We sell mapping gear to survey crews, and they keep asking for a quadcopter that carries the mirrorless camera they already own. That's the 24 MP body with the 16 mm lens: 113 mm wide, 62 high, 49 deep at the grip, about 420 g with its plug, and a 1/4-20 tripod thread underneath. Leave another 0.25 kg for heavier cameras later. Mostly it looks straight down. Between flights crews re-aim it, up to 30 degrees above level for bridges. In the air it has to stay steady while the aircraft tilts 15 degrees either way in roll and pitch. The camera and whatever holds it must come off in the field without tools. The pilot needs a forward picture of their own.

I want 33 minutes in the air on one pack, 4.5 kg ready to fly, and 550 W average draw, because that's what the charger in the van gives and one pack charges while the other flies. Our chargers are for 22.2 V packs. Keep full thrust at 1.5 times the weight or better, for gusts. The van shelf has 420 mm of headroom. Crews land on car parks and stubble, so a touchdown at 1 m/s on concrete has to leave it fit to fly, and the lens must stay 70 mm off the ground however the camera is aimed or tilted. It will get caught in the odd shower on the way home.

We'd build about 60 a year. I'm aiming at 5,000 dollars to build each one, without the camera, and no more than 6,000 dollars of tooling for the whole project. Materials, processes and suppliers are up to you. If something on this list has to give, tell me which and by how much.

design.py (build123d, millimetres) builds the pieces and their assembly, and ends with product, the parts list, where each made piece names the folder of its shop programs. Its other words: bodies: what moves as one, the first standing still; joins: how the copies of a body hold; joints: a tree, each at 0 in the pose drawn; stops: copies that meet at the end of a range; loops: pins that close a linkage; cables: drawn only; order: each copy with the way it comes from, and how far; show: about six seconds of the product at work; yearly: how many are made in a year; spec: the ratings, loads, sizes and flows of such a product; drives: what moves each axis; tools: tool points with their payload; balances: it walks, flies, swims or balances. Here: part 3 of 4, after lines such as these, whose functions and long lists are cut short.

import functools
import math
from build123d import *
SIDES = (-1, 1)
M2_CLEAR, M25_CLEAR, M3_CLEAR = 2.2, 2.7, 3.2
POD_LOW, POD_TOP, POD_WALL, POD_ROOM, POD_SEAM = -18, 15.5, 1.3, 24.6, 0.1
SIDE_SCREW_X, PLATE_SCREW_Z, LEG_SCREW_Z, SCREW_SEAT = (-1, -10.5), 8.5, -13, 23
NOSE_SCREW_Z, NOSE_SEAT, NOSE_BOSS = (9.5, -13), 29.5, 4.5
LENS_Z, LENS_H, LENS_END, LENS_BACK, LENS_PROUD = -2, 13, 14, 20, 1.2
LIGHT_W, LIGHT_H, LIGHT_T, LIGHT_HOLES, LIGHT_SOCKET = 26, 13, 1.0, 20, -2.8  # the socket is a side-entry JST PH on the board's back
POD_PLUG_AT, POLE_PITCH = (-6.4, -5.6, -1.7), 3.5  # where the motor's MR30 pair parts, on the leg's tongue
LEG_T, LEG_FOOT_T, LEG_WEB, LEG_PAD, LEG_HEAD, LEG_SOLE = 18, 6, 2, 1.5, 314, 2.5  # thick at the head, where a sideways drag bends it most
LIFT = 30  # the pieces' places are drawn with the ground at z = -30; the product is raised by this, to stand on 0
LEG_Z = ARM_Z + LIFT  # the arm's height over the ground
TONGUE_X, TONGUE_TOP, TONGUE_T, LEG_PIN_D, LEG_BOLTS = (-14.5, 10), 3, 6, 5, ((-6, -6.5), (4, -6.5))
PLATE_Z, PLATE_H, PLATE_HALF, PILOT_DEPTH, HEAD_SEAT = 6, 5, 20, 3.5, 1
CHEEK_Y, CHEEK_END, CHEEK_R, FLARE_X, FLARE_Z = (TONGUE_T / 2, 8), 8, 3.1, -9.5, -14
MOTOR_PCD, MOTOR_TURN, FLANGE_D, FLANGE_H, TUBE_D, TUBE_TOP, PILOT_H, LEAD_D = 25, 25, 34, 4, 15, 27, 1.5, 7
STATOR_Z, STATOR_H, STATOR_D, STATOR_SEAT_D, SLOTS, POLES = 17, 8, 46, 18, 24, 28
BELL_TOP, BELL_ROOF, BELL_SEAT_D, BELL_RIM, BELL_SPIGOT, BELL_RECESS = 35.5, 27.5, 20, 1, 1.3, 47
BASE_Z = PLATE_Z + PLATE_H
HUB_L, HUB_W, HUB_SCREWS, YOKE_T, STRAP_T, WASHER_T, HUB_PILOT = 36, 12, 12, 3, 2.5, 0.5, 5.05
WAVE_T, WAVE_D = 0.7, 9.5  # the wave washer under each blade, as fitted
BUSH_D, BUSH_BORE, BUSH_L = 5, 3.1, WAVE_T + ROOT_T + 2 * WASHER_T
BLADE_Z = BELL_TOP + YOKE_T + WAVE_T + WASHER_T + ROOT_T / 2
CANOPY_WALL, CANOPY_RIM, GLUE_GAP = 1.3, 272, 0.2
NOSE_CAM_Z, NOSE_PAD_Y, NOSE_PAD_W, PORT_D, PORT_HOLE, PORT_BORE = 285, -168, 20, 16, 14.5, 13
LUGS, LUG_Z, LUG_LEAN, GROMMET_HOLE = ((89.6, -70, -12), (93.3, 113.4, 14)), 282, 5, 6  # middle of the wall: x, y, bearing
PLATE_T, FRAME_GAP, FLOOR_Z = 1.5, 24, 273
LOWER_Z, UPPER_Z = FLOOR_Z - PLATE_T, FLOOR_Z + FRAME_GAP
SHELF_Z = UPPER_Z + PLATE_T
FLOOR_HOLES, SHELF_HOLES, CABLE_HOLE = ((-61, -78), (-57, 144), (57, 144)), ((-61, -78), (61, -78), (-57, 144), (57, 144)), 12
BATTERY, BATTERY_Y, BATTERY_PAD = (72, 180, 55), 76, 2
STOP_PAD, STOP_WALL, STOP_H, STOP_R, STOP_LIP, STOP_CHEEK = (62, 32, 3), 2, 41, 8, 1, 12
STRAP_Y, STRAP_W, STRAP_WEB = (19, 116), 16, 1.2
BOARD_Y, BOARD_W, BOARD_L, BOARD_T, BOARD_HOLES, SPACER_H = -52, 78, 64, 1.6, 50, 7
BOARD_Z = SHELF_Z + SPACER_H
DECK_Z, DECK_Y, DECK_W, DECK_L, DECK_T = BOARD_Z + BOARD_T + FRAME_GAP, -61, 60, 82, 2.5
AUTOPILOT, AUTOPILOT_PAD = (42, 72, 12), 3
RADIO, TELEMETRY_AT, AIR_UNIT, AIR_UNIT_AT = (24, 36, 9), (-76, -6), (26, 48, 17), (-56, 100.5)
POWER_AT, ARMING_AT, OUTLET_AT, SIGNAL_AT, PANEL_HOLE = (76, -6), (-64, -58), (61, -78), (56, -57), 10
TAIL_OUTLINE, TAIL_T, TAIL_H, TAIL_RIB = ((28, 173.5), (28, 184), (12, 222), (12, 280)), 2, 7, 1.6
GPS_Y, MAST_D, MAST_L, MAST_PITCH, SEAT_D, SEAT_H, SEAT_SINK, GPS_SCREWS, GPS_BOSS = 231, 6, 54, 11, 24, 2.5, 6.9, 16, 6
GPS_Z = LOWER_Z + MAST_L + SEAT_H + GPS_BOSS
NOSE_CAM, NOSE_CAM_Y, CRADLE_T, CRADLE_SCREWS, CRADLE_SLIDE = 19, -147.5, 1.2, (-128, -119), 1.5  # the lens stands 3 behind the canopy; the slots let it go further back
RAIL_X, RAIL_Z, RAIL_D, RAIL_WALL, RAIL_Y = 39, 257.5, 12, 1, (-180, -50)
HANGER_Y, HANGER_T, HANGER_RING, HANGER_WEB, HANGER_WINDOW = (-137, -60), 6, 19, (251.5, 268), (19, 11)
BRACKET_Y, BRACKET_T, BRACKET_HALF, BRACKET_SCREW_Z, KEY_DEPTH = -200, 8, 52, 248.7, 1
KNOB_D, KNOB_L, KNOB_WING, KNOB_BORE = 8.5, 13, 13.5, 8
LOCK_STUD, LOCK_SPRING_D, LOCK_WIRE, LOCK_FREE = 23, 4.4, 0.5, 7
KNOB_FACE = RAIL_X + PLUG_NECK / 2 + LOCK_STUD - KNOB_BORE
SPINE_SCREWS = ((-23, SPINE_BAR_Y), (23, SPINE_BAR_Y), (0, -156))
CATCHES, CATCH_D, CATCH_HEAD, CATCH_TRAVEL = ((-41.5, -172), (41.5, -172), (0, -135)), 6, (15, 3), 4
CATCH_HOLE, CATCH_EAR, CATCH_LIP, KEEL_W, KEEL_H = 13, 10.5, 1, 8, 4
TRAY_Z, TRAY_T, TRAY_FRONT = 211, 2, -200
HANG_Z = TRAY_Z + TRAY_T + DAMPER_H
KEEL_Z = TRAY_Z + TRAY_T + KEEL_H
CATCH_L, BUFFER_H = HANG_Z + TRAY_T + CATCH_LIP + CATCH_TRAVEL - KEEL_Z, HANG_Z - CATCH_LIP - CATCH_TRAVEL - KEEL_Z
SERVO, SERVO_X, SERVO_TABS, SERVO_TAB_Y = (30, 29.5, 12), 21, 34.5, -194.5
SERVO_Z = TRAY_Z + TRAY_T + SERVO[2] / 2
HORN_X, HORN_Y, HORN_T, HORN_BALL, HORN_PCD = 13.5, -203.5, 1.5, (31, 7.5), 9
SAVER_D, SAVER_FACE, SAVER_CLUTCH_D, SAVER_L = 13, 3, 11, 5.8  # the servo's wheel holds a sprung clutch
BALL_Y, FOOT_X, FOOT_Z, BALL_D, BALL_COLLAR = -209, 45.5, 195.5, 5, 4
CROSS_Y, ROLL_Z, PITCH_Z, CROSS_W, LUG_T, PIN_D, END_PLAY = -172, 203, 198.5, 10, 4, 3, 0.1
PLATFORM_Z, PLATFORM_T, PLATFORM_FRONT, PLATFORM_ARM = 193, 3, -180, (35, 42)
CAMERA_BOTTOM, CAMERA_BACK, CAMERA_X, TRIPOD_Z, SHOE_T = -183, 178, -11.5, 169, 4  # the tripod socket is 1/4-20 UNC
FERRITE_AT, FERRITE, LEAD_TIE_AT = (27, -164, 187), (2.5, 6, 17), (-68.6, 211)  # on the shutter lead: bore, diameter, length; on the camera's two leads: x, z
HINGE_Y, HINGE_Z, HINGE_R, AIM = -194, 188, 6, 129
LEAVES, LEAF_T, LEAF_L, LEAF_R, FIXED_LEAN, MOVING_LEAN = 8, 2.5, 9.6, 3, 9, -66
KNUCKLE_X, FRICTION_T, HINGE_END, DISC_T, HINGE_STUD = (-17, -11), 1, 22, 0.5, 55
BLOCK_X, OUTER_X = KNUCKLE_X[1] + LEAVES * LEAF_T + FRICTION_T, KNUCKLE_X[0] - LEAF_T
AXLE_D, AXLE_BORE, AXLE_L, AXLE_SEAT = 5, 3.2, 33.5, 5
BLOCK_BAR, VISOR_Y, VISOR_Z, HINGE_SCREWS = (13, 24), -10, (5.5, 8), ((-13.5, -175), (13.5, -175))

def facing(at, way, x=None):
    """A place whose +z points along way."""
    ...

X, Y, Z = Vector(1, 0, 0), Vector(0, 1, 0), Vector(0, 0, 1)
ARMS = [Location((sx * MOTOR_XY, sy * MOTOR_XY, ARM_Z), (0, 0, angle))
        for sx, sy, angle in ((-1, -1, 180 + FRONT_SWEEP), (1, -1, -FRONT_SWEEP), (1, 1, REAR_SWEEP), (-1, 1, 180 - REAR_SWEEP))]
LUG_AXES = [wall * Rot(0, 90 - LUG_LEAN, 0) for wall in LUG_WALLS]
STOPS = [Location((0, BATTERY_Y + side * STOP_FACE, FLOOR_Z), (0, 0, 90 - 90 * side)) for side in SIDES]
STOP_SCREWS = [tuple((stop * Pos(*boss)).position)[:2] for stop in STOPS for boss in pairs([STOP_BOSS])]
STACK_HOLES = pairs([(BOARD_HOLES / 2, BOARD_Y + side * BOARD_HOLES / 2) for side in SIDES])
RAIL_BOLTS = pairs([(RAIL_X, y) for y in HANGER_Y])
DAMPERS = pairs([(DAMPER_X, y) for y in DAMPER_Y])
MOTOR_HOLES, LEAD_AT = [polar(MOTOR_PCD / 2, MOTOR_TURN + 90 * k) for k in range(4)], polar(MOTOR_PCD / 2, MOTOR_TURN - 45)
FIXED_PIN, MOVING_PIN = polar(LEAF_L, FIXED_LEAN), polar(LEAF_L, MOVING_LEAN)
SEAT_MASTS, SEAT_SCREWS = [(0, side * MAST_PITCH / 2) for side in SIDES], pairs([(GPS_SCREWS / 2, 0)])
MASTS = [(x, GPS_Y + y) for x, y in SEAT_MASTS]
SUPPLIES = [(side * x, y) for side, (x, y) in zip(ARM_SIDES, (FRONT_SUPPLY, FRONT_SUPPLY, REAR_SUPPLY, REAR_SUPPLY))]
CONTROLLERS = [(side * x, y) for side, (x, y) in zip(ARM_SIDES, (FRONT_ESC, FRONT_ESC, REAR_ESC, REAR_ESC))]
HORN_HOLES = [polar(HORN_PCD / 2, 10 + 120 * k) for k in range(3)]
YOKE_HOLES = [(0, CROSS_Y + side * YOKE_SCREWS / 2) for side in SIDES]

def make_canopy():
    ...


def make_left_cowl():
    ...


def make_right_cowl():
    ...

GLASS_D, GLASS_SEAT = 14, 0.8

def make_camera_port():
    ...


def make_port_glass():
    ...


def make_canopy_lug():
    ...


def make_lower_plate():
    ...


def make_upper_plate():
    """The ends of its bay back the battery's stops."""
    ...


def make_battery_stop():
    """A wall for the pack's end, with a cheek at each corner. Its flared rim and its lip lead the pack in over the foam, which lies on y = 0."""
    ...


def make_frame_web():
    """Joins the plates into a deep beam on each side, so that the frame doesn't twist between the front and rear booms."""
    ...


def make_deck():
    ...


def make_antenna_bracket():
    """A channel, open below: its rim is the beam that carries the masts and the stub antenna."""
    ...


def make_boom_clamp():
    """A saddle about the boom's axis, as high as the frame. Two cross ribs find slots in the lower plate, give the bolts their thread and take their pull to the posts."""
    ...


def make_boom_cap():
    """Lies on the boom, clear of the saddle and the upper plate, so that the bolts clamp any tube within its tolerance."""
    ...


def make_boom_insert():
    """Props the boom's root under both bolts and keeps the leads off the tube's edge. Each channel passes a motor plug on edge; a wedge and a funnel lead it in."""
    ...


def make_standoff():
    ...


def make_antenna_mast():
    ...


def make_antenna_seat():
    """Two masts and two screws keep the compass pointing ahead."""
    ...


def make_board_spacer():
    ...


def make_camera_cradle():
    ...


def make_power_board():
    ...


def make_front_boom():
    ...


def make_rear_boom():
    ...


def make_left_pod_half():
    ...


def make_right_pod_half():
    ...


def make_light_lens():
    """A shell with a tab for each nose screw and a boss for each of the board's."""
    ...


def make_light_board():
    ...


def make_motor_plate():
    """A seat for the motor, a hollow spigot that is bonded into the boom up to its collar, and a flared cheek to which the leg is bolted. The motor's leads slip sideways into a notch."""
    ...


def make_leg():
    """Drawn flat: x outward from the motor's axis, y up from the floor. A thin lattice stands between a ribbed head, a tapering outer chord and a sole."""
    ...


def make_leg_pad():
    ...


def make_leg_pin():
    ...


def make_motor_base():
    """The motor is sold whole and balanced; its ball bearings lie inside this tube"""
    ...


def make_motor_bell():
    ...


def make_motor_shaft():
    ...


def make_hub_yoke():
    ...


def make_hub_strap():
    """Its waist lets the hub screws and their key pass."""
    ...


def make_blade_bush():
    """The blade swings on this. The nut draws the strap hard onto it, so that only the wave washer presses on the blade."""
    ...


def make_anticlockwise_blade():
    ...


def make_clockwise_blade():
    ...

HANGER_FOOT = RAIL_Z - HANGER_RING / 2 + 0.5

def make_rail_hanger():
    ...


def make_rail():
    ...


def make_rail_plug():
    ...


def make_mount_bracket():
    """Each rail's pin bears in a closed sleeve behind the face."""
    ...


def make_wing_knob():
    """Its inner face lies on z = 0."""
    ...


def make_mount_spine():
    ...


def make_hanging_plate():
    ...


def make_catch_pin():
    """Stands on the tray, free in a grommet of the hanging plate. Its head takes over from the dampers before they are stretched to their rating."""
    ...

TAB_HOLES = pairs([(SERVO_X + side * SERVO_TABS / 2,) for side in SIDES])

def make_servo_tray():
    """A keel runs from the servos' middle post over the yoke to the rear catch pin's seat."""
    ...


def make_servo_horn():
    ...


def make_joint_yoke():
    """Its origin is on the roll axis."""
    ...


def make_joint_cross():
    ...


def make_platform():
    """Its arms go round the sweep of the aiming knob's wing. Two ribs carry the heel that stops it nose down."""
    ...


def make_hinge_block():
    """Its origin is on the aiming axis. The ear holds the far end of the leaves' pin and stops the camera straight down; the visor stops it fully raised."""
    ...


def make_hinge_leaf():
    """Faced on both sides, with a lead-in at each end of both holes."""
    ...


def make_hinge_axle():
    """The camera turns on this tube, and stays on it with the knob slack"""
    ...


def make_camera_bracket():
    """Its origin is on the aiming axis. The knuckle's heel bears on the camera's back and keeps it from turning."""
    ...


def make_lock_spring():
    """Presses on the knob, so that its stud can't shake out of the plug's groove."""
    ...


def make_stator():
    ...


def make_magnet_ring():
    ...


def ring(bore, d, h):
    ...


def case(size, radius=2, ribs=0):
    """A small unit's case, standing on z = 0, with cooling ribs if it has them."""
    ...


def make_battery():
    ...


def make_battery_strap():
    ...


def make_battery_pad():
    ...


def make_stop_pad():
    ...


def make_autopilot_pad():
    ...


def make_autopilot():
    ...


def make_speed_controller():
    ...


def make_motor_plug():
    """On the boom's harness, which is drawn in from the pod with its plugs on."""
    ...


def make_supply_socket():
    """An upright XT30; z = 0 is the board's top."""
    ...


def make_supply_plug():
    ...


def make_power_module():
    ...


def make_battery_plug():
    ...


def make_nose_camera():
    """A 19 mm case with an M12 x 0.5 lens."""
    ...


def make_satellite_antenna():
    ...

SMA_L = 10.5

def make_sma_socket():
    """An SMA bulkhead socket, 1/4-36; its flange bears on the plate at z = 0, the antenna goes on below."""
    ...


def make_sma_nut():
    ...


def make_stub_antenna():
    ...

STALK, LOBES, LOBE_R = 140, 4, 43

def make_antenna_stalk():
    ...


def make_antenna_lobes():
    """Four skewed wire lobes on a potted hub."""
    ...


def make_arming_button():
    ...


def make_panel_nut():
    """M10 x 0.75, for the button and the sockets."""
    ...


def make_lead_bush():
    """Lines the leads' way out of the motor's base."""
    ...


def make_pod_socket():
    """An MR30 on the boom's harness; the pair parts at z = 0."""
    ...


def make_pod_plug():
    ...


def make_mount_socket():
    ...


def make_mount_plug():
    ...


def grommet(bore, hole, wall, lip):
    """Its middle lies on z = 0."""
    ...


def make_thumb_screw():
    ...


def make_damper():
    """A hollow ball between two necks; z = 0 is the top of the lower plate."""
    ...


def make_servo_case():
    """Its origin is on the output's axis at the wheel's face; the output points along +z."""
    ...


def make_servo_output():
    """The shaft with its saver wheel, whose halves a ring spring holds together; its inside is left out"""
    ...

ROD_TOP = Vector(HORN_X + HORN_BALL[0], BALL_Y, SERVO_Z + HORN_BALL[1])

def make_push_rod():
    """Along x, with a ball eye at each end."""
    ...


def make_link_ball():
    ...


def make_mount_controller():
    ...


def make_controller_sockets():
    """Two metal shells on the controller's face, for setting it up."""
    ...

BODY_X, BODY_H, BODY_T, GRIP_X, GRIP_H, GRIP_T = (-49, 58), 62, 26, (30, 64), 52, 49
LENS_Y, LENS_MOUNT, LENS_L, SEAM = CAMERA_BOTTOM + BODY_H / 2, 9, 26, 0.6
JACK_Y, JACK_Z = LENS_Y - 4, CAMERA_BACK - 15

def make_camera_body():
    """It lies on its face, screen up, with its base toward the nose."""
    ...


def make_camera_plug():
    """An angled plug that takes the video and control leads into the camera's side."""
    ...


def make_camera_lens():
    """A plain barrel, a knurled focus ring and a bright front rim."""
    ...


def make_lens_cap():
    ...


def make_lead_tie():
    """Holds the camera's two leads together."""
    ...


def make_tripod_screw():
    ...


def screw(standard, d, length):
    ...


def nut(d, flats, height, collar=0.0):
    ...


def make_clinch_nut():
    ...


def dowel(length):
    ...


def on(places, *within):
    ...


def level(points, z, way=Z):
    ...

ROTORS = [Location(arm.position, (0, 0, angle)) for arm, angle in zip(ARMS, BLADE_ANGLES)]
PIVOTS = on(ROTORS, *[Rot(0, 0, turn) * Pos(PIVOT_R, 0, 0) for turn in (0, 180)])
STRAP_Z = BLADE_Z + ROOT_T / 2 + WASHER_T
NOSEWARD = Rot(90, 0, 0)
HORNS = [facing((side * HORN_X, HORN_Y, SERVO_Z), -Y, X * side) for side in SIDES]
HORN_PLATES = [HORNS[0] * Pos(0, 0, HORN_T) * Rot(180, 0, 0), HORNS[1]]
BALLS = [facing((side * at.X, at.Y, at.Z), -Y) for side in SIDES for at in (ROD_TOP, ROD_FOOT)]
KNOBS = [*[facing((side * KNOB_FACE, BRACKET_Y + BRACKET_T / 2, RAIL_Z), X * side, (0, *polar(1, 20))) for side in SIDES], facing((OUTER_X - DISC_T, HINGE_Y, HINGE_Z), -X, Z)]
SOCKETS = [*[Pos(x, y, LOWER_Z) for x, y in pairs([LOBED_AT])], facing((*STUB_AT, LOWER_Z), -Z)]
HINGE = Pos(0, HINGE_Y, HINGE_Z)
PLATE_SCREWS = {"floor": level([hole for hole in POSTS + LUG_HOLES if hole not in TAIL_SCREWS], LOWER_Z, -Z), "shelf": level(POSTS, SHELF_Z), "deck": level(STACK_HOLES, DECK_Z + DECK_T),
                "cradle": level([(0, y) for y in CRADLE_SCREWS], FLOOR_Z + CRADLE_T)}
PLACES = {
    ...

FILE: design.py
    "Board spacer": level(STACK_HOLES, SHELF_Z),
    "Stack screw": level(STACK_HOLES, UPPER_Z, -Z),
    "Power board": [Pos(0, BOARD_Y, BOARD_Z)],
    "Deck": [Pos(0, 0, DECK_Z)],
    "Autopilot pad": [Pos(0, DECK_Y, DECK_Z + DECK_T)],
    "Autopilot": [Pos(0, DECK_Y, DECK_Z + DECK_T + AUTOPILOT_PAD)],
    "Speed controller": [Pos(x, y, SHELF_Z) for x, y in CONTROLLERS],
    "Supply socket": [Pos(x, y, BOARD_Z + BOARD_T) for x, y in SUPPLIES],
    "Power module": [Pos(*POWER_AT, SHELF_Z)],
    "Telemetry radio": [Pos(*TELEMETRY_AT, SHELF_Z)],
    "Video transmitter": [Pos(*AIR_UNIT_AT, SHELF_Z)],
    "Arming button": [Pos(*ARMING_AT, LOWER_Z)],
    "Mount socket": [Pos(*OUTLET_AT, LOWER_Z)],
    "Signal socket": [Pos(*SIGNAL_AT, LOWER_Z)],
    "Signal nut": [Pos(*SIGNAL_AT, FLOOR_Z)],
    "Button nut": [Pos(*ARMING_AT, FLOOR_Z)],
    "Outlet nut": [Pos(*OUTLET_AT, FLOOR_Z)],
    "Camera cradle": [Pos(0, 0, FLOOR_Z)],
    "Nose camera": [Pos(0, NOSE_CAM_Y, NOSE_CAM_Z)],
    "Cradle screw": [facing((side * (NOSE_CAM / 2 + CRADLE_T), NOSE_CAM_Y, NOSE_CAM_Z), X * side) for side in SIDES],
    "Antenna bracket": [Pos(0, 0, LOWER_Z)],
    "Antenna socket": on(SOCKETS[:2], Pos(0, 0, PLATE_T)) + on(SOCKETS[2:], Pos(0, 0, TAIL_T)),
    "Antenna stalk": on(SOCKETS[:2], Pos(0, 0, -2)),
    "Antenna lobes": on(SOCKETS[:2], Pos(0, 0, -2 - STALK)),
    "Stub antenna": on(SOCKETS[2:], Pos(0, 0, -2)),
    "Battery pad": [Pos(0, BATTERY_Y, FLOOR_Z)],
    "Battery stop": STOPS,
    "Stop pad": on(STOPS, facing((0, 0, BATTERY_PAD + 1.5 + STOP_PAD[1] / 2), -Y, X)),
    "Stop screw": level(STOP_SCREWS, LOWER_Z, -Z),
    "Battery": [Pos(0, BATTERY_Y, FLOOR_Z + BATTERY_PAD)],
    "Battery strap": [Pos(0, y, LOWER_Z) for y in STRAP_Y],
    "Camera port": [facing((0, NOSE_PAD_Y - GLUE_GAP / 2, NOSE_CAM_Z), -Y)],
    "Port glass": [facing((0, NOSE_PAD_Y - GLUE_GAP / 2 - GLASS_SEAT, NOSE_CAM_Z), -Y)],
    "Antenna mast": level(MASTS, LOWER_Z),
    "Antenna seat": [Pos(0, GPS_Y, LOWER_Z + MAST_L)],
    "Seat screw": level(MASTS, GPS_Z - GPS_BOSS - 0.1),
    "Satellite antenna": [Pos(0, GPS_Y, GPS_Z)],
    "Compass screw": level([(x, GPS_Y + y) for x, y in SEAT_SCREWS], LOWER_Z + MAST_L, -Z),
    "Thumb screw": on(LUG_AXES, Pos(0, 0, CANOPY_WALL / 2 + 1.3)),
    "Pod screw": on(ARMS, *[facing((x, side * SCREW_SEAT, z), Y * side) for side in SIDES for z in (PLATE_SCREW_Z, LEG_SCREW_Z) for x in SIDE_SCREW_X]),
    "Nose screw": on(ARMS, *[facing((NOSE_SEAT, 0, z), X) for z in NOSE_SCREW_Z]),
    "Light board": on(ARMS, facing((LENS_BACK - LIGHT_T, 0, LENS_Z), X, Y)),
    "Light screw": on(ARMS, *[facing((LENS_BACK - LIGHT_T, side * LIGHT_HOLES / 2, LENS_Z), -X) for side in SIDES]),
    "Leg": on(ARMS, Pos(0, 0, -LEG_Z) * NOSEWARD),
    "Leg pad": on(ARMS, Pos(0, 0, POD_LOW - LEG_PAD)),
    "Leg pin": on(ARMS, *[facing((x, -PLATE_HALF, LEG_SCREW_Z), Y) for x in SIDE_SCREW_X]),
    "Leg bolt": on(ARMS, *[facing((x, CHEEK_Y[1], z), Y) for x, z in LEG_BOLTS]),
    "Motor plate": ARMS,
    "Motor screw": on(ARMS, *level(MOTOR_HOLES, PLATE_Z + HEAD_SEAT, -Z)),
    "Lead bush": on(ARMS, facing((*LEAD_AT, BASE_Z + FLANGE_H), -Z)),
    "Pod socket": on(ARMS, facing(POD_PLUG_AT, X, Z)),
    "Hub yoke": on(ROTORS, Pos(0, 0, BELL_TOP)),
    "Hub screw": on(ROTORS, *level([(0, side * HUB_SCREWS / 2) for side in SIDES], BELL_TOP + YOKE_T)),
    "Hub strap": on(ROTORS, Pos(0, 0, STRAP_Z)),
    "Blade bolt": on(PIVOTS, facing((0, 0, BELL_TOP), -Z)),
    "Blade bush": on(PIVOTS, Pos(0, 0, BELL_TOP + YOKE_T)),
    "Wave washer": on(PIVOTS, Pos(0, 0, BELL_TOP + YOKE_T)),
    "Blade washer": on(PIVOTS, Pos(0, 0, BELL_TOP + YOKE_T + WAVE_T), Pos(0, 0, STRAP_Z - WASHER_T)),
    "Blade nut": on(PIVOTS, Pos(0, 0, STRAP_Z + STRAP_T)),
    "Anticlockwise blade": on(PIVOTS[0:2] + PIVOTS[4:6], Pos(0, 0, BLADE_Z)),
    "Clockwise blade": on(PIVOTS[2:4] + PIVOTS[6:8], Pos(0, 0, BLADE_Z)),
    "Rail hanger": [Pos(0, y, 0) * NOSEWARD for y in HANGER_Y],
    "Rail": [Pos(side * RAIL_X, 0, RAIL_Z) for side in SIDES],
    "Rail plug": [facing((side * RAIL_X, RAIL_Y[0], RAIL_Z), -Y) for side in SIDES],
    "Rail bolt": level(RAIL_BOLTS, HANGER_FOOT, -Z),
    "Mount bracket": [Pos(0, BRACKET_Y, 0) * NOSEWARD],
    "Wing knob": KNOBS,
    "Lock stud": on(KNOBS[:2], Pos(0, 0, KNOB_BORE)),
    "Lock spring": on(KNOBS[:2], Pos(0, 0, BRACKET_HALF - KNOB_FACE)),
    "Hinge stud": on(KNOBS[2:], Pos(0, 0, KNOB_BORE)),
    "Spine screw": [facing((0, BRACKET_Y + 1.2, BRACKET_SCREW_Z), -Y)],

    "Hanging plate": [Pos(0, 0, HANG_Z)],
    "Hanging screw": level(SPINE_SCREWS, HANG_Z, -Z),
    "Damper": level(DAMPERS, TRAY_Z + TRAY_T),
    "Catch grommet": level(CATCHES, HANG_Z + TRAY_T / 2),
    "Catch pin": level(CATCHES, KEEL_Z),
    "Catch buffer": level(CATCHES[2:], KEEL_Z),
    "Catch screw": level(CATCHES, KEEL_Z + CATCH_L + CATCH_HEAD[1]),
    "Servo tray": [Pos(0, 0, TRAY_Z)],
    "Servo screw": [facing((x, SERVO_TAB_Y - 1.5, SERVO_Z), -Y) for x, in TAB_HOLES],
    "Servo output": [HORNS[0] * Rot(0, 0, -20), HORNS[1]],
    "Horn screw": [place * Pos(x, y, z) * turn for place, z, turn in ((HORN_PLATES[0], 0, Rot(180, 0, 0)), (HORN_PLATES[1], HORN_T, Pos())) for x, y in HORN_HOLES],
    "Push rod": [facing((side * FOOT_X, BALL_Y, FOOT_Z), -Y, (side * (ROD_TOP.X - FOOT_X), 0, ROD_TOP.Z - FOOT_Z)) for side in SIDES],
    "Link screw": on(BALLS, Pos(0, 0, 2.2)),
    "Link nut": [facing((side * ROD_TOP.X, HORN_Y, ROD_TOP.Z), Y) for side in SIDES],
    "Mount controller": [Pos(27.5, -192, SERVO_Z + SERVO[2] / 2)],
    "Joint yoke": [Pos(0, CROSS_Y, ROLL_Z)],
    "Yoke screw": level(YOKE_HOLES, KEEL_Z),
    "Joint pin": [facing((0, CROSS_Y - 9, ROLL_Z), Y), facing((-9, CROSS_Y, PITCH_Z), X)],
    "Hinge block": [HINGE],
    "Hinge screw": level(HINGE_SCREWS, PLATFORM_Z + PLATFORM_T),
    "Hinge leaf": on([HINGE], facing((OUTER_X, 0, 0), X, (0, *FIXED_PIN)), *[facing((KNUCKLE_X[1] + k * LEAF_T, 0, 0), X, (0, *(FIXED_PIN, MOVING_PIN)[k % 2])) for k in range(LEAVES)]),
    "Block pin": [HINGE * facing((OUTER_X, *FIXED_PIN), X)],
    "Bracket pin": [HINGE * facing((KNUCKLE_X[0] + 0.5, *MOVING_PIN), X)],
    "Hinge axle": [HINGE * facing((BLOCK_X + AXLE_SEAT, 0, 0), -X)],
    "Friction washer": [HINGE * facing((BLOCK_X, 0, 0), -X)],
    "Disc spring": [HINGE * facing((OUTER_X, 0, 0), -X)],
    "Hinge nut": [HINGE * facing((HINGE_END + 1, 0, 0), X)],  # stands off the block: it only keeps the stud from coming out
    "Tripod screw": [facing((CAMERA_X, CAMERA_BOTTOM - SHOE_T, TRIPOD_Z), -Y)],
    "Ferrite": [facing(FERRITE_AT, X)],
    "Lead tie": [Pos(LEAD_TIE_AT[0], JACK_Y, LEAD_TIE_AT[1])],
    "Camera lens": [Pos(CAMERA_X, LENS_Y, CAMERA_BACK - BODY_T - LENS_MOUNT)],
    "Lens cap": [Pos(CAMERA_X, LENS_Y, CAMERA_BACK - BODY_T - LENS_MOUNT - LENS_L)],
}


def copies(piece, places):
    return [Pos(0, 0, LIFT) * place * piece for place in (PLACES[places] if isinstance(places, str) else places)]


if __name__ == "__main__":
    assembly = Compound(children=[
        *copies(make_lower_plate(), "Lower plate"),  # Lower plate
        *copies(make_upper_plate(), "Upper plate"),  # Upper plate
        *copies(make_boom_clamp(), "Boom clamp"),  # Boom clamp
        *copies(make_boom_cap(), "Boom cap"),  # Boom cap
        *copies(make_boom_insert(), "Boom clamp"),  # Boom insert
        *copies(screw("ISO4762", 3, 30), "Frame bolt"),  # Frame bolt
        *copies(make_standoff(), "Standoff"),  # Standoff
        *copies(make_frame_web(), "Frame web"),  # Frame web
        *copies(screw("ISO7380", 3, 8), "Plate screw"),  # Plate screw
        *copies(screw("ISO7380", 3, 10), "Tail screw"),  # Tail screw
        *copies(make_clinch_nut(), "Rail nut"),  # Rail nut
        *copies(grommet(CABLE_HOLE - 3, CABLE_HOLE, PLATE_T, 1), "Plate grommet"),  # Plate grommet
        *copies(nut(3, 5.5, 2.4, 1.6), "Bracket nut"),  # Bracket nut
        *copies(make_canopy_lug(), "Canopy lug"),  # Canopy lug
        *copies(make_board_spacer(), "Board spacer"),  # Board spacer
        *copies(screw("ISO7380", 3, 16), "Stack screw"),  # Stack screw
        *copies(make_power_board(), "Power board"),  # Power board
        *copies(make_deck(), "Deck"),  # Deck
        *copies(make_autopilot_pad(), "Autopilot pad"),  # Autopilot pad
        *copies(make_autopilot(), "Autopilot"),  # Autopilot
        *copies(make_speed_controller(), "Speed controller"),  # Speed controller
        *copies(make_motor_plug(), "Speed controller"),  # Motor plug
        *copies(make_supply_socket(), "Supply socket"),  # Supply socket
        *copies(make_supply_plug(), "Supply socket"),  # Supply plug
        *copies(make_power_module(), "Power module"),  # Power module
        *copies(make_battery_plug(), "Power module"),  # Battery plug
        *copies(case(RADIO), "Telemetry radio"),  # Telemetry radio
        *copies(case(AIR_UNIT, ribs=6), "Video transmitter"),  # Video transmitter
        *copies(make_arming_button(), "Arming button"),  # Arming button
        *copies(make_mount_socket(), "Mount socket"),  # Mount socket
        *copies(make_mount_plug(), "Mount socket"),  # Mount plug
        *copies(make_mount_socket(), "Signal socket"),  # Signal socket
        *copies(make_mount_plug(), "Signal socket"),  # Signal plug
        *copies(make_panel_nut(), "Signal nut"),  # Signal nut
        *copies(make_panel_nut(), "Button nut"),  # Button nut
        *copies(make_panel_nut(), "Outlet nut"),  # Outlet nut
        *copies(make_camera_cradle(), "Camera cradle"),  # Camera cradle
        *copies(make_nose_camera(), "Nose camera"),  # Nose camera
        *copies(screw("ISO7045", 2, 5), "Cradle screw"),  # Cradle screw
        *copies(make_antenna_bracket(), "Antenna bracket"),  # Antenna bracket
        *copies(make_sma_socket(), "Antenna socket"),  # Antenna socket
        *copies(make_sma_nut(), SOCKETS),  # Socket nut
        *copies(make_antenna_stalk(), "Antenna stalk"),  # Antenna stalk
        *copies(make_antenna_lobes(), "Antenna lobes"),  # Antenna lobes
        *copies(make_stub_antenna(), "Stub antenna"),  # Stub antenna
        *copies(make_battery_pad(), "Battery pad"),  # Battery pad
        *copies(make_battery_stop(), "Battery stop"),  # Battery stop
        *copies(make_stop_pad(), "Stop pad"),  # Stop pad
        *copies(screw("TAPPING", 2.9, 9.5), "Stop screw"),  # Stop screw
        *copies(make_battery(), "Battery"),  # Battery
        *copies(make_battery_strap(), "Battery strap"),  # Battery strap
        *copies(make_canopy(), [Pos()]),  # Canopy
        *copies(make_left_cowl(), [Pos()]),  # Left cowl
        *copies(make_right_cowl(), [Pos()]),  # Right cowl
        *copies(make_camera_port(), "Camera port"),  # Camera port
        *copies(make_port_glass(), "Port glass"),  # Port glass
        *copies(make_antenna_mast(), "Antenna mast"),  # Antenna mast
        *copies(make_antenna_seat(), "Antenna seat"),  # Antenna seat
        *copies(screw("ISO10642", 3, 10), "Seat screw"),  # Seat screw
        *copies(make_satellite_antenna(), "Satellite antenna"),  # Satellite antenna
        *copies(screw("ISO7380", 3, 8), "Compass screw"),  # Compass screw
        *copies(grommet(M3_CLEAR, GROMMET_HOLE, CANOPY_WALL, 1.5), LUG_AXES),  # Grommet
        *copies(make_thumb_screw(), "Thumb screw"),  # Thumb screw
        *copies(make_front_boom(), ARMS[:2]),  # Front boom
        *copies(make_rear_boom(), ARMS[2:]),  # Rear boom
        *copies(make_left_pod_half(), ARMS),  # Left pod half
        *copies(make_right_pod_half(), ARMS),  # Right pod half
        *copies(screw("ISO4762", 2.5, 8), "Pod screw"),  # Pod screw
        *copies(make_light_lens(), ARMS),  # Light lens
        *copies(screw("TAPPING", 2.2, 9.5), "Nose screw"),  # Nose screw
        *copies(make_light_board(), "Light board"),  # Light board
        *copies(screw("TAPPING", 1.7, 5), "Light screw"),  # Light screw
        *copies(make_leg(), "Leg"),  # Leg
        *copies(make_leg_pad(), "Leg pad"),  # Leg pad
        *copies(make_leg_pin(), "Leg pin"),  # Leg pin
        *copies(screw("ISO4762", 3, 10), "Leg bolt"),  # Leg bolt
        *copies(make_motor_plate(), "Motor plate"),  # Motor plate
        *copies(screw("ISO7380", 3, 8), "Motor screw"),  # Motor screw
        *copies(make_motor_base(), ARMS),  # Motor base
        *copies(make_lead_bush(), "Lead bush"),  # Lead bush
        *copies(make_pod_socket(), "Pod socket"),  # Pod socket
        *copies(make_pod_plug(), "Pod socket"),  # Pod plug
        *copies(make_stator(), ARMS),  # Stator
        *copies(make_motor_shaft(), ROTORS),  # Motor shaft
        *copies(make_motor_bell(), ROTORS),  # Motor bell
        *copies(make_magnet_ring(), ROTORS),  # Magnet ring
        *copies(make_hub_yoke(), "Hub yoke"),  # Hub yoke
        *copies(screw("ISO4762", 3, 10), "Hub screw"),  # Hub screw
        *copies(make_hub_strap(), "Hub strap"),  # Hub strap
        *copies(screw("ISO10642", 3, 16), "Blade bolt"),  # Blade bolt
        *copies(make_blade_bush(), "Blade bush"),  # Blade bush
        *copies(ring(BUSH_D + 0.1, WAVE_D, WAVE_T), "Wave washer"),  # Wave washer
        *copies(ring(BUSH_D + 0.1, 10, WASHER_T), "Blade washer"),  # Blade washer
        *copies(nut(3, 5.5, 2.4, 1.6), "Blade nut"),  # Blade nut
        *copies(make_anticlockwise_blade(), "Anticlockwise blade"),  # Anticlockwise blade
        *copies(make_clockwise_blade(), "Clockwise blade"),  # Clockwise blade
        *copies(make_rail_hanger(), "Rail hanger"),  # Rail hanger
        *copies(make_rail(), "Rail"),  # Rail
        *copies(make_rail_plug(), "Rail plug"),  # Rail plug
        *copies(screw("ISO7380", 3, 30), "Rail bolt"),  # Rail bolt
        *copies(make_mount_bracket(), "Mount bracket"),  # Mount bracket
        *copies(make_wing_knob(), "Wing knob"),  # Wing knob
        *copies(screw("ROD", 3, LOCK_STUD), "Lock stud"),  # Lock stud
        *copies(make_lock_spring(), "Lock spring"),  # Lock spring
        *copies(screw("ROD", 3, HINGE_STUD), "Hinge stud"),  # Hinge stud
        *copies(make_mount_spine(), [Pos()]),  # Mount spine
        *copies(screw("ISO7380", 3, 12), "Spine screw"),  # Spine screw
        *copies(make_hanging_plate(), "Hanging plate"),  # Hanging plate
        *copies(screw("ISO7380", 3, 8), "Hanging screw"),  # Hanging screw
        *copies(make_damper(), "Damper"),  # Damper
        *copies(grommet(CATCH_HOLE - 3, CATCH_HOLE, TRAY_T, CATCH_LIP), "Catch grommet"),  # Catch grommet
        *copies(make_catch_pin(), "Catch pin"),  # Catch pin
        *copies(ring(CATCH_D, CATCH_HEAD[0], BUFFER_H), "Catch buffer"),  # Catch buffer
        *copies(screw("ISO7380", 3, 30), "Catch screw"),  # Catch screw
        *copies(make_servo_tray(), "Servo tray"),  # Servo tray
        *copies(make_servo_case(), HORNS),  # Servo case
        *copies(make_servo_output(), "Servo output"),  # Servo output
        *copies(screw("ISO4762", 2, 6), "Servo screw"),  # Servo screw
        *copies(make_servo_horn(), HORN_PLATES),  # Servo horn
        *copies(screw("ISO7045", 2, 4), "Horn screw"),  # Horn screw
        *copies(make_push_rod(), "Push rod"),  # Push rod
        *copies(make_link_ball(), BALLS),  # Link ball
        *copies(screw("ISO4762", 2, 10), "Link screw"),  # Link screw
        *copies(nut(2, 4, 1.6, 0.6), "Link nut"),  # Link nut
        *copies(make_mount_controller(), "Mount controller"),  # Mount controller
        *copies(make_controller_sockets(), "Mount controller"),  # Controller sockets
        *copies(make_joint_yoke(), "Joint yoke"),  # Joint yoke
        *copies(screw("ISO7380", 3, 10), "Yoke screw"),  # Yoke screw
        *copies(make_joint_cross(), "Joint yoke"),  # Joint cross
        *copies(dowel(18), "Joint pin"),  # Joint pin
        *copies(make_platform(), [Pos()]),  # Platform
        *copies(make_hinge_block(), "Hinge block"),  # Hinge block
        *copies(screw("ISO10642", 3, 8), "Hinge screw"),  # Hinge screw
        *copies(make_hinge_leaf(), "Hinge leaf"),  # Hinge leaf
        *copies(make_hinge_axle(), "Hinge axle"),  # Hinge axle
        *copies(dowel(40), "Block pin"),  # Block pin
        *copies(dowel(32), "Bracket pin"),  # Bracket pin
        *copies(ring(AXLE_D + 0.1, 2 * HINGE_R, FRICTION_T), "Friction washer"),  # Friction washer
        *copies(ring(M3_CLEAR, 8, DISC_T), "Disc spring"),  # Disc spring
        *copies(nut(3, 5.5, 2.4, 1.6), "Hinge nut"),  # Hinge nut
        *copies(make_camera_bracket(), "Hinge block"),  # Camera bracket
        *copies(make_tripod_screw(), "Tripod screw"),  # Tripod screw
        *copies(make_camera_body(), [Pos()]),  # Camera body
        *copies(make_camera_plug(), [Pos()]),  # Camera plug
        *copies(make_camera_lens(), "Camera lens"),  # Camera lens
        *copies(make_lens_cap(), "Lens cap"),  # Lens cap
        *copies(ring(*FERRITE), "Ferrite"),  # Ferrite
        *copies(make_lead_tie(), "Lead tie"),  # Lead tie
    ])


# The product

def name(piece, *numbers):
    return [f"{piece}-{k}" for k in numbers or range(1, len(PLACES.get(piece, [0])) + 1)]


def share(piece, k, each=1):
    """The copies of a piece that belong to the k-th arm, pivot or side."""
    return name(piece, *range(k * each + 1, (k + 1) * each + 1))


def made(piece, material, finish, **more):
    return {piece: {"folder": piece.lower().replace(" ", "_"), "material": material, "finish": finish, **more}}


def unit(bought, finish, grams, material="ABS", **more):
    return {"bought": bought, "finish": finish, "material": material, "grams": grams, **more}


def thread(d, pitch, start, end, male=False):
    return {"male": male, "d": d, "pitch": pitch, "from": list(start), "to": list(end)}


def put(pieces, way=Z, travel=40, **more):
    return {"put": pieces if isinstance(pieces, list) else [pieces], "from": [round(v, 5) for v in way], "travel": travel, **more}


def along(place, way=Z):
    """A direction of a place, in the product."""
    return (place * Pos(way)).position - place.position


def drive_in(piece, numbers=(), travel=40):
    """A step for each screw, from the side of its head."""
    return [put(copy, along(PLACES[piece][int(copy.split("-")[-1]) - 1]), travel) for copy in name(piece, *numbers)]


def plate_screws(where):
    """The plate screws of one place."""
    return [copy for copy, key in zip(name("Plate screw"), [key for key, places in PLATE_SCREWS.items() for _ in places]) if key == where]


ALUMINIUM, STRONG, LAMINATE = "aluminium 6061-T6", "aluminium 7075-T6", "phenolic laminate"
CARBON, BLACK, RED, SILVER, WHITE = "#202124 plastic", "#1c1c1e anodised", "#b5142b anodised", "aluminium", "#f4f4f8 paint"
MOTOR, SERVO_NAME = "brushless outrunner motor 4608 KV320 22.2 V 450 W, ball-raced and balanced", "digital servo 12 mm 7.4 V 1.1 Nm with a servo-saver wheel that gives way at 1.1 Nm"
LINK, CAMERA = "push rod M2 with two ball links", "mirrorless camera 24 MP with 16 mm lens, cap, battery and angled plug"
SMA, LOBED = "SMA bulkhead socket with nut", "skew-planar antenna 2.4 GHz on a coaxial stalk"
POWER, CONTROLLER = "power module 30 V 150 A with current sensor, 5 V output and anti-spark socket", "brushless speed controller 35 V 40 A with current limit and keyed motor plug"
OUTLET, SIGNALS = "panel connector 2-pole 5 A with nut and plug", "panel connector 6-pole 2 A with nut and plug"
BUTTON, SUPPLY, PHASE_PAIR = "panel push button 10 mm 5 V with nut", "XT30 connector 30 A, board socket and plug", "MR30 connector 3-pole 30 A, socket and plug"
GIMBAL = "servo gimbal controller with gyro, 7.4 V regulator and shutter output, 22.2 V 0.5 W"
STANDARD = {"Frame bolt": "ISO4762 M3x30", "Plate screw": "ISO7380 M3x8", "Tail screw": "ISO7380 M3x10", "Bracket nut": "ISO10511 M3", "Rail nut": "CLINCH M3", "Stack screw": "ISO7380 M3x16",
            "Cradle screw": "ISO7045 M2x5", "Nose screw": "TAPPING 2.2x9.5", "Light screw": "TAPPING 1.7x5", "Motor screw": "ISO7380 M3x8", "Leg bolt": "ISO4762 M3x10",
            "Hub screw": "ISO4762 M3x10", "Blade bolt": "ISO10642 M3x16", "Blade nut": "ISO10511 M3", "Rail bolt": "ISO7380 M3x30", "Lock stud": f"ROD M3x{LOCK_STUD}", "Hinge stud": f"ROD M3x{HINGE_STUD}",
            "Spine screw": "ISO7380 M3x12", "Hanging screw": "ISO7380 M3x8", "Servo screw": "ISO4762 M2x6", "Link nut": "ISO10511 M2", "Yoke screw": "ISO7380 M3x10", "Joint pin": "ISO2338 3x18",
            "Hinge screw": "ISO10642 M3x8", "Block pin": "ISO2338 3x40", "Bracket pin": "ISO2338 3x32", "Hinge nut": "ISO10511 M3", "Stop screw": "TAPPING 2.9x9.5", "Catch screw": "ISO7380 M3x30"}
PIECES = {
    **made("Lower plate", ALUMINIUM, BLACK), **made("Upper plate", ALUMINIUM, BLACK), **made("Deck", LAMINATE, CARBON), **made("Antenna bracket", ALUMINIUM, BLACK),
    **made("Boom clamp", ALUMINIUM, BLACK), **made("Boom insert", "PA12", "grey plastic"), **made("Boom cap", STRONG, BLACK),
    **made("Frame web", ALUMINIUM, RED), **made("Standoff", ALUMINIUM, RED), **made("Board spacer", "acetal (POM)", "black plastic"),
    **made("Canopy lug", ALUMINIUM, BLACK), **made("Camera cradle", "aluminium 5052-H32", SILVER), **made("Power board", "FR4", "green plastic"),
    **made("Battery pad", "foam", "dark grey foam"), **made("Autopilot pad", "foam", "dark grey foam"), **made("Stop pad", "foam", "dark grey foam"), **made("Battery stop", "PA12", "grey plastic"),
    **made("Canopy", "ASA", "#f4f4f8 plastic"), **made("Left cowl", "PA12", CARBON), **made("Right cowl", "PA12", CARBON), **made("Camera port", "ABS", "black plastic"),
    **made("Antenna mast", ALUMINIUM, RED), **made("Antenna seat", ALUMINIUM, RED), **made("Front boom", ALUMINIUM, BLACK), **made("Rear boom", ALUMINIUM, BLACK),
    **made("Left pod half", "PA12", WHITE), **made("Right pod half", "PA12", WHITE), **made("Light lens", "resin", "clear"), **made("Light board", "FR4", "white plastic"),
    **made("Leg", STRONG, BLACK), **made("Leg pad", "rubber EPDM", "black rubber"), **made("Leg pin", ALUMINIUM, SILVER), **made("Motor plate", STRONG, SILVER),
    **made("Hub yoke", STRONG, BLACK), **made("Hub strap", STRONG, BLACK), **made("Blade bush", "stainless steel 303", "stainless steel"),
    **made("Rail hanger", ALUMINIUM, SILVER), **made("Rail", ALUMINIUM, BLACK), **made("Rail plug", ALUMINIUM, RED), **made("Mount bracket", ALUMINIUM, SILVER),
    **made("Wing knob", ALUMINIUM, RED), **made("Mount spine", ALUMINIUM, RED), **made("Hanging plate", ALUMINIUM, BLACK), **made("Servo tray", ALUMINIUM, BLACK),
    **made("Catch pin", ALUMINIUM, BLACK), **made("Servo horn", ALUMINIUM, BLACK), **made("Joint yoke", ALUMINIUM, BLACK), **made("Joint cross", "brass C360", "brass"), **made("Platform", ALUMINIUM, BLACK),
    **made("Hinge block", ALUMINIUM, BLACK), **made("Camera bracket", ALUMINIUM, BLACK), **made("Hinge leaf", ALUMINIUM, BLACK),
    **made("Hinge axle", "stainless steel 304", "stainless steel"), **made("Lock spring", "stainless steel 304", "stainless steel"),
    **{piece: {"bought": standard} for piece, standard in STANDARD.items()},
    "Pod screw": {"bought": "ISO4762 M2.5x8", "finish": "blackened steel"},
    # The screws under the compass are austenitic A4, which isn't magnetic
    "Seat screw": {"bought": "ISO10642 M3x10", "finish": "stainless steel"}, "Compass screw": {"bought": "ISO7380 M3x8", "finish": "stainless steel"},
    "Horn screw": {"bought": "ISO7045 M2x4", "finish": "stainless steel"}, "Link screw": {"bought": "ISO4762 M2x10", "finish": "stainless steel"},
    "Motor base": unit(MOTOR, BLACK, 16, "aluminium", threads=[thread(3, 0.5, (x, y, BASE_Z), (x, y, BASE_Z + FLANGE_H)) for x, y in MOTOR_HOLES]),
    "Stator": unit(MOTOR, "copper", 66, "copper"),
    "Magnet ring": unit(MOTOR, "blackened steel", 29, "steel"),
    "Motor bell": unit(MOTOR, BLACK, 15, "aluminium", threads=[thread(3, 0.5, (0, side * HUB_SCREWS / 2, BELL_TOP), (0, side * HUB_SCREWS / 2, BELL_ROOF)) for side in SIDES]),
    "Motor shaft": unit(MOTOR, "stainless steel", 5, "steel"),
    **{f"{hand} blade": unit(f"carbon folding propeller blade 17 x 5.8, {hand.lower()}, from a balanced pair, 7000 rpm", CARBON, 16, "carbon fibre") for hand in ("Anticlockwise", "Clockwise")},
    "Blade washer": unit("acetal shim washer 5.1 x 10 x 0.5", "white plastic", 0.04, "acetal (POM)"),
    "Wave washer": unit("wave spring washer 5.1 x 9.5 x 0.12, 1.3 high when free, 15 N at 0.7", "stainless steel", 0.05, "spring steel"),
    "Speed controller": unit(CONTROLLER, "aluminium", 24, "aluminium"), "Motor plug": unit(CONTROLLER, "yellow plastic", 1.5, "PA6"),
    "Supply socket": unit(SUPPLY, "yellow plastic", 0.8, "brass"), "Supply plug": unit(SUPPLY, "yellow plastic", 0.8, "PA6"),
    "Autopilot": unit("autopilot 5 V 2.5 W with gyros, accelerometers and barometer", "dark grey plastic", 45),
    "Power module": unit(POWER, "black plastic", 26), "Battery plug": unit("anti-spark plug 120 A for the battery's leads", "yellow plastic", 12, "PA6"),
    "Battery": unit("lithium polymer battery pack, semi-solid, 6S 22.2 V 16 Ah 10 C with thermistor and a protection board that only warns in flight", "#2c3550 plastic", 1520),
    "Battery strap": unit("hook-and-loop webbing strap 16 x 400", "black fabric", 6.5, "fabric"),
    "Telemetry radio": unit("telemetry radio 915 MHz 5 V 0.5 W", "dark grey plastic", 16),
    "Video transmitter": unit("digital video and control link 2.4 GHz 12 V 7 W, with HDMI and analogue inputs chosen from the ground, SBUS output and two antenna ports", "aluminium", 45, "aluminium"),
    "Satellite antenna": unit("satellite receiver with antenna and compass 5 V 0.3 W", "#26272a plastic", 32, threads=[thread(3, 0.5, (x, y, -GPS_BOSS), (x, y, 1)) for x, y in SEAT_SCREWS]),
    "Nose camera": unit("pilot camera 19 mm with 80 degree lens, 12 V 1 W", "black plastic", 9, threads=[thread(2, 0.4, (side * NOSE_CAM / 2, 0, 0), (side * (NOSE_CAM / 2 - 5), 0, 0)) for side in SIDES]),
    "Port glass": unit("tinted glass window 14 x 1", "#14161c plastic", 0.4, "glass"),
    "Arming button": unit(BUTTON, "red plastic", 3, threads=[thread(PANEL_HOLE, 0.75, (0, 0, 0), (0, 0, 8), True)]),
    **{piece: unit(bought, "grey plastic", 4, "PA6", threads=[thread(PANEL_HOLE, 0.75, (0, 0, 0), (0, 0, 8), True)]) for piece, bought in (("Mount socket", OUTLET), ("Signal socket", SIGNALS))},
    **{piece: unit(bought, "brass", 0.6, "brass", threads=[thread(PANEL_HOLE, 0.75, (0, 0, 0), (0, 0, 2))]) for piece, bought in (("Button nut", BUTTON), ("Outlet nut", OUTLET), ("Signal nut", SIGNALS))},
    "Lead bush": unit(MOTOR, "black rubber", 0.1, "silicone"), "Pod socket": unit(PHASE_PAIR, "yellow plastic", 1.2, "PA6"), "Pod plug": unit(PHASE_PAIR, "yellow plastic", 1.2, "PA6"),
    "Mount plug": unit(OUTLET, "red plastic", 4, "PA6"), "Signal plug": unit(SIGNALS, "#2f62a8 plastic", 4, "PA6"),
    "Antenna socket": unit(SMA, "brass", 3, "brass", threads=[thread(6.35, 0.706, (0, 0, 0), (0, 0, -SMA_L), True)]),
    "Socket nut": unit(SMA, "brass", 0.5, "brass", threads=[thread(6.35, 0.706, (0, 0, 0), (0, 0, -2))]),
    "Antenna stalk": unit(LOBED, "black plastic", 12, threads=[thread(6.35, 0.706, (0, 0, 0), (0, 0, -7.5))]),
    "Antenna lobes": unit(LOBED, "stainless steel", 4, "steel"),
    "Stub antenna": unit("stub antenna 915 MHz SMA", "black plastic", 12, threads=[thread(6.35, 0.706, (0, 0, 0), (0, 0, -7.5))]),
    "Grommet": unit("rubber grommet 3 x 6 for a wall of 1 to 1.5", "black rubber", 0.3, "rubber"), "Plate grommet": unit("rubber grommet 9 x 12 x 1.5", "black rubber", 0.35, "rubber"),
    "Thumb screw": unit("knurled thumb screw M3 x 12", "black paint", 1.2, "aluminium", threads=[thread(3, 0.5, (0, 0, 0), (0, 0, -12), True)]),
    "Damper": unit("silicone ball damper 19 mm, 60 Shore A, 1000 g", "#2456c8 rubber", 3, "silicone"),
    "Catch grommet": unit("rubber grommet 10 x 13 x 2", "black rubber", 0.4, "rubber"), "Catch buffer": unit("self-adhesive rubber buffer ring 6 x 15 x 9", "black rubber", 1.5, "rubber"),
    "Servo case": unit(SERVO_NAME, RED, 26, "aluminium"),
    "Servo output": unit(SERVO_NAME, RED, 3.5, "aluminium", threads=[thread(2, 0.4, (x, y, 0), (x, y, -SAVER_FACE)) for x, y in HORN_HOLES]),
    "Push rod": unit(LINK, "stainless steel", 1.5, "steel"), "Link ball": unit(LINK, "stainless steel", 0.4, "steel"),
    "Mount controller": unit(GIMBAL, "#1d3f66 plastic", 5.5), "Controller sockets": unit(GIMBAL, "stainless steel", 0.5, "steel"),
    "Friction washer": unit("fibre friction washer 5.1 x 12 x 1", "dark grey plastic", 0.15, "bakelite"),
    "Disc spring": unit("disc spring 8 x 3.2 x 0.5, 0.7 high when free", "stainless steel", 0.15, "spring steel"),
    "Tripod screw": unit("camera screw 1/4-20 x 8.5", "stainless steel", 3, "steel", threads=[thread(6.35, 1.27, (0, 0, 0), (0, 0, -8.5), True)]),
    "Ferrite": unit("clip-on ferrite sleeve 2.5 x 6 x 17 on the shutter lead", "black plastic", 1.8, "ferrite"), "Lead tie": unit("cable tie 2.5 x 100", "black plastic", 0.2, "PA6", flexible=True),
    "Camera body": unit(CAMERA, "#161617 plastic", 344, threads=[thread(6.35, 1.27, (CAMERA_X, CAMERA_BOTTOM, TRIPOD_Z), (CAMERA_X, CAMERA_BOTTOM + 6.5, TRIPOD_Z))]),
    "Camera lens": unit(CAMERA, "#8d8d92 paint", 67, "aluminium"), "Lens cap": unit(CAMERA, "black plastic", 6), "Camera plug": unit(CAMERA, "black plastic", 2),
}

CORNERS = ("front right", "front left", "rear left", "rear right")  # as the aircraft flies; its right is -x
HANDS = ("right", "left")
BOOMS = name("Front boom", 1, 2) + name("Rear boom", 1, 2)
BLADES = name("Anticlockwise blade", 1, 2) + name("Clockwise blade", 1, 2) + name("Anticlockwise blade", 3, 4) + name("Clockwise blade", 3, 4)
ON_ROTOR = (("Motor shaft", 1), ("Motor bell", 1), ("Magnet ring", 1), ("Hub yoke", 1), ("Hub screw", 2), ("Hub strap", 1), ("Blade bolt", 2), ("Blade bush", 2), ("Wave washer", 2), ("Blade washer", 4), ("Blade nut", 2))
MOVING_LEAVES = name("Hinge leaf")[2::2]
FIXED_LEAVES = [leaf for leaf in name("Hinge leaf") if leaf not in MOVING_LEAVES]
CAMERA_PARTS = ["Camera body-1", "Camera lens-1", "Lens cap-1", "Camera plug-1"]
BODIES = {
    "frame": ["Lower plate-1"],
    **{f"{corner} rotor": [copy for piece, each in ON_ROTOR for copy in share(piece, k, each)] for k, corner in enumerate(CORNERS)},
    **{f"blade {k + 1}": [copy] for k, copy in enumerate(BLADES)},
    **{f"{hand} horn": [*share("Servo output", k), *share("Servo horn", k), *share("Horn screw", k, 3), *share("Link ball", 2 * k), *share("Link screw", 2 * k), *share("Link nut", k)] for k, hand in enumerate(HANDS)},
    **{f"{hand} rod": share("Push rod", k) for k, hand in enumerate(HANDS)},
    "cross": ["Joint cross-1"],
    "platform": ["Platform-1", "Joint pin-2", "Hinge block-1", *name("Hinge screw"), *name("Link ball", 2, 4), *name("Link screw", 2, 4), *FIXED_LEAVES, "Block pin-1", "Hinge axle-1",
                 "Friction washer-1", "Disc spring-1", "Hinge stud-1", "Hinge nut-1", "Wing knob-3", "Ferrite-1"],
    "camera": ["Camera bracket-1", "Bracket pin-1", *MOVING_LEAVES, "Tripod screw-1", *CAMERA_PARTS],
}

JOINTS = [
    *[{"name": f"{corner} rotor", "type": "hinge", "on": "frame", "moves": f"{corner} rotor", "at": list((ARMS[k] * Pos(0, 0, STATOR_Z)).position), "axis": [0, 0, 1]} for k, corner in enumerate(CORNERS)],
    # 15 N on two acetal faces give 0.025 N m: twice what a blade's weight asks, and little enough for the spin to pull it straight within 0.6 degrees
    *[{"name": f"fold {k + 1}", "type": "hinge", "on": f"{CORNERS[k // 2]} rotor", "moves": f"blade {k + 1}", "at": list((PIVOTS[k] * Pos(0, 0, BLADE_Z)).position), "axis": [0, 0, 1], "range": [[-96, 113], [-113, 96]][k // 2 % 2],
       "holds_by": [f"Blade washer-{2 * k + 1}", BLADES[k]]} for k in range(8)],
    *[{"name": f"{hand} servo", "type": "hinge", "on": "frame", "moves": f"{hand} horn", "at": [side * HORN_X, HORN_Y, SERVO_Z], "axis": [0, -side, 0], "range": [-26, 26]} for hand, side in zip(HANDS, SIDES)],
    *[{"name": f"{hand} rod", "type": "ball", "on": f"{hand} horn", "moves": f"{hand} rod", "at": [side * ROD_TOP.X, BALL_Y, ROD_TOP.Z], "axis": [0, 0, 1]} for hand, side in zip(HANDS, SIDES)],
    # Roll and pitch take their ranges from the servos' travel, 18 and 22 degrees each way. In a touchdown the saver wheels give way at 2.6 N m about the pitch axis
    # and take up the fall of a camera that is aimed ahead; the platform's heel then lands on the yoke
    {"name": "roll", "type": "hinge", "on": "frame", "moves": "cross", "at": [0, CROSS_Y, ROLL_Z], "axis": [0, 1, 0]},
    {"name": "pitch", "type": "hinge", "on": "cross", "moves": "platform", "at": [0, CROSS_Y, PITCH_Z], "axis": [1, 0, 0]},
    # 450 N on ten faces at a radius of 4.5 and a friction of 0.25 hold 5 N m; a 15 g touchdown with the payload asks 4.1 looking down, and looking ahead the saver wheels give way first
    {"name": "aim", "type": "hinge", "on": "platform", "moves": "camera", "at": [0, HINGE_Y, HINGE_Z], "axis": [-1, 0, 0], "range": [0, AIM], "holds_by": ["Friction washer-1", MOVING_LEAVES[-1]]},
]

# Screws in metal threads go in with medium threadlocker; the nuts are self-locking. Studs in their knobs, the hinge's axle and the rail plugs are set in retaining compound, motor plates and inserts in epoxy.
# The glue under the speed controllers, power module, radios, pod sockets, autopilot and mount controller is foam tape that peels off for a change
JOINS = [
    *[[a, b, how] for k in range(4) for a, b, how in (
        (f"Pod socket-{k + 1}", f"Leg-{k + 1}", "glue"), (f"Motor plate-{k + 1}", BOOMS[k], "glue"), (f"Boom insert-{k + 1}", BOOMS[k], "glue"),
        (f"Speed controller-{k + 1}", "Upper plate-1", "glue"), (f"Supply socket-{k + 1}", "Power board-1", "solder"), (f"Rail nut-{k + 1}", "Lower plate-1", "press"))],
    *[[f"{piece}-1", "Upper plate-1", "glue"] for piece in ("Power module", "Telemetry radio", "Video transmitter")],
    ["Autopilot pad-1", "Deck-1", "glue"], ["Autopilot-1", "Autopilot pad-1", "glue"], ["Battery pad-1", "Lower plate-1", "glue"],
    *[[pad, stop, "glue"] for pad, stop in zip(name("Stop pad"), name("Battery stop"))], ["Battery plug-1", "Power module-1", "press"],
    *[[f"{kind} plug-1", f"{kind} socket-1", "press"] for kind in ("Mount", "Signal")],  # push-pull plugs with their own latches
    *[[strap, piece, "tie"] for strap in name("Battery strap") for piece in ("Battery-1", "Lower plate-1")],
    *[[f"{piece}-1", "Canopy-1", "glue"] for piece in ("Left cowl", "Right cowl", "Camera port")],
    ["Port glass-1", "Camera port-1", "glue"],
    *[[f"Rail plug-{k}", f"Rail-{k}", "glue"] for k in (1, 2)],
    *[[knob, stud, "glue"] for knob, stud in zip(name("Wing knob"), name("Lock stud") + name("Hinge stud"))],
    *[[damper, piece, "snap"] for damper in name("Damper") for piece in ("Hanging plate-1", "Servo tray-1")],
    ["Catch buffer-1", "Servo tray-1", "glue"], ["Mount controller-1", "Servo case-2", "glue"], ["Joint pin-1", "Joint yoke-1", "press"], ["Joint pin-2", "Platform-1", "press"],
    ["Block pin-1", "Hinge block-1", "press"], ["Bracket pin-1", "Camera bracket-1", "press"], ["Hinge axle-1", "Hinge block-1", "glue"],
]


def arm_steps(k):
    n, out, left = k + 1, along(ARMS[k], X), along(ARMS[k], Y)
    motor = [f"{piece}-{n}" for piece in ("Motor base", "Stator", "Motor shaft", "Motor bell", "Magnet ring", "Lead bush")]
    return [
        {"group": f"light {n}", "steps": [{"put": [f"Light lens-{n}"]}, put(f"Light board-{n}", -out), put(share("Light screw", k, 2), -out)]},
        {"group": f"leg {n}", "steps": [{"put": [f"Leg-{n}"]}, put(f"Leg pad-{n}")]},
        {"group": f"arm {n}", "steps": [{"put": [BOOMS[k]]}, put(f"Boom insert-{n}", -out, 60), put(f"Motor plate-{n}", out), put(motor), put(share("Motor screw", k, 4), -Z),
                                        put(f"@leg {n}", -left), put(share("Leg pin", k, 2), left, 50), put(share("Leg bolt", k, 2), left), put([f"Pod socket-{n}", f"Pod plug-{n}"], -left),
                                        put(f"Right pod half-{n}", -left, 60), put(f"@light {n}", left, 60), put(f"Left pod half-{n}", left, 60),
                                        put(share("Pod screw", 2 * k, 4), -left), put(share("Pod screw", 2 * k + 1, 4), left), put(share("Nose screw", k, 2), out)]},
    ]


def propeller_steps(k):
    n, washers = k + 1, share("Blade washer", k, 4)
    return [{"group": f"propeller {n}", "steps": [{"put": [f"Hub yoke-{n}"]}, put(share("Blade bolt", k, 2), -Z), put(share("Blade bush", k, 2)), put(share("Wave washer", k, 2)), put(washers[::2]),
                                                  put(BLADES[2 * k:2 * k + 2]), put(washers[1::2]), put(f"Hub strap-{n}"), put(share("Blade nut", k, 2))]}, put(f"@propeller {n}"), put(share("Hub screw", k, 2))]


def link_steps(k):
    return [put([f"Push rod-{k + 1}", *share("Link ball", k, 2)], -Y), put(share("Link screw", k, 2), -Y), put(f"Link nut-{k + 1}", Y, 4)]


ORDER = [
    {"put": ["Lower plate-1"]}, put(name("Rail nut")), put(name("Plate grommet")[:len(FLOOR_HOLES)]),
    put(name("Boom clamp")), put(name("Canopy lug")), put(name("Standoff", 1, 2, 3, 4) + name("Frame web")), put(plate_screws("floor"), -Z),
    put("Arming button-1", -Z), *[put([f"{kind} socket-1", f"{kind} plug-1"], -Z) for kind in ("Mount", "Signal")], put(["Button nut-1", "Outlet nut-1", "Signal nut-1"]),
    {"group": "pilot camera", "steps": [{"put": ["Camera cradle-1"]}, put("Nose camera-1"), *drive_in("Cradle screw")]},
    put("@pilot camera"), put(plate_screws("cradle")), put(name("Bracket nut", 1, 2), -Z),
    put("Antenna bracket-1", -Z), put(name("Standoff", 5, 6)), put(name("Tail screw", 1, 2, 3, 4), -Z), put(name("Bracket nut", 3, 4)),
    *[{"group": f"stop {k + 1}", "steps": [{"put": [f"Battery stop-{k + 1}"]}, put(f"Stop pad-{k + 1}", along(stop, -Y))]} for k, stop in enumerate(STOPS)],
    put("@stop 1"), put("@stop 2"), put(name("Stop screw"), -Z), put(name("Battery pad")),
    *[step for k, place in enumerate(SOCKETS) for step in (put(f"Antenna socket-{k + 1}", along(place)), put(f"Socket nut-{k + 1}", along(place, -Z)))],
    *[step for k in range(4) for step in (*arm_steps(k), put(f"@arm {k + 1}"), put(f"Boom cap-{k + 1}"), put(share("Frame bolt", k, 2)))],
    # The power module's leads are soldered to the board on the bench; both go onto the upper plate together
    {"group": "board", "steps": [{"put": ["Power board-1"]}, *[put([f"Supply socket-{k}", f"Supply plug-{k}"]) for k in range(1, 5)]]},
    {"group": "upper deck", "steps": [{"put": ["Upper plate-1"]}, put(name("Plate grommet")[len(FLOOR_HOLES):]), put(name("Stack screw"), -Z), put(name("Board spacer")), put("@board"), put("Power module-1"),
                                      put(name("Standoff", 7, 8, 9, 10))]},
    put("@upper deck"), put(plate_screws("shelf")), *[put([f"Speed controller-{k}", f"Motor plug-{k}"]) for k in range(1, 5)],
    put("Deck-1"), put(plate_screws("deck")), put("Autopilot pad-1"), put("Autopilot-1"),
    {"group": "rails", "steps": [{"put": name("Rail hanger")}, put(name("Rail"), -Y, 150), put(name("Rail plug"), -Y)]},
    put("@rails", -Z), put(name("Rail bolt"), -Z),
    put(["Telemetry radio-1", "Video transmitter-1"]),
    *[put([f"Antenna stalk-{k}", f"Antenna lobes-{k}"], -Z) for k in (1, 2)], put("Stub antenna-1"),
    {"group": "compass", "steps": [{"put": ["Antenna seat-1"]}, put(name("Antenna mast"), -Z), put(name("Seat screw")), put("Satellite antenna-1"), put(name("Compass screw"), -Z, 60)]},
    put("@compass"), put(name("Tail screw", 5, 6), -Z),
    *[{"group": f"knob {k + 1}", "steps": [{"put": [f"Wing knob-{k + 1}"]}, put(stud, along(KNOBS[k], -Z)), put(spring, along(KNOBS[k], -Z), 60)]}
      for k, (stud, spring) in enumerate(zip(name("Lock stud") + name("Hinge stud"), name("Lock spring") + name("Disc spring")))],
    {"group": "shoe", "steps": [{"put": ["Camera bracket-1"]}, put(MOVING_LEAVES, -Y), put("Bracket pin-1", -X)]},
    {"group": "hinge", "steps": [{"put": ["Hinge block-1"]}, put(FIXED_LEAVES, -Y), put("Block pin-1", -X, 50), put("@shoe", -Z), put("Friction washer-1", -Y), put("Hinge axle-1", -X),
                                 put("@knob 3", -X, 60), put("Hinge nut-1", X)]},
    {"group": "head", "steps": [{"put": ["Platform-1"]}, put("Joint cross-1"), put("Joint pin-2", X), put("Joint yoke-1"), put("Joint pin-1", Y), put("@hinge", -Z), put(name("Hinge screw"))]},
    {"group": "hanger", "steps": [{"put": ["Hanging plate-1"]}, put(name("Catch grommet")), put("Mount spine-1"), put(name("Hanging screw"), -Z), put("Mount bracket-1", -Y), put("Spine screw-1", -Y)]},
    {"group": "mount", "steps": [
        {"put": ["Servo tray-1"]}, put("@head", -Z), put(name("Yoke screw")),
        *[put([f"Servo case-{k}", f"Servo output-{k}"], -Y) for k in (1, 2)], put(name("Servo screw"), -Y), put(name("Servo horn", 1, 2), -Y), put(name("Horn screw"), -Y),
        *link_steps(0), *link_steps(1), put(["Mount controller-1", "Controller sockets-1"]), put(name("Damper")), put("Catch buffer-1"), put("@hanger"),
        put(name("Catch pin")), put(name("Catch screw")), put(CAMERA_PARTS, -Z), put("Tripod screw-1", -Y)]},
    put("@mount", -Y), put("@knob 1", -X), put("@knob 2", X), put("Ferrite-1", X), {"put": ["Lead tie-1"], "in_place": "tied"},
    *[step for k in range(4) for step in propeller_steps(k)],
    # Nothing is live until the battery is plugged in, and only the canopy follows
    put("Battery-1", Z, 80), {"put": name("Battery strap"), "in_place": "threaded"}, put("Battery plug-1", Y, 12),
    {"group": "canopy", "steps": [{"put": ["Canopy-1"]}, put("Left cowl-1", X), put("Right cowl-1", -X), put("Camera port-1", -Y), put("Port glass-1", -Y),
                                  *[put(f"Grommet-{k + 1}", along(axis), 10) for k, axis in enumerate(LUG_AXES)]]},
    put("@canopy", Z, 130), *drive_in("Thumb screw", travel=15),
]
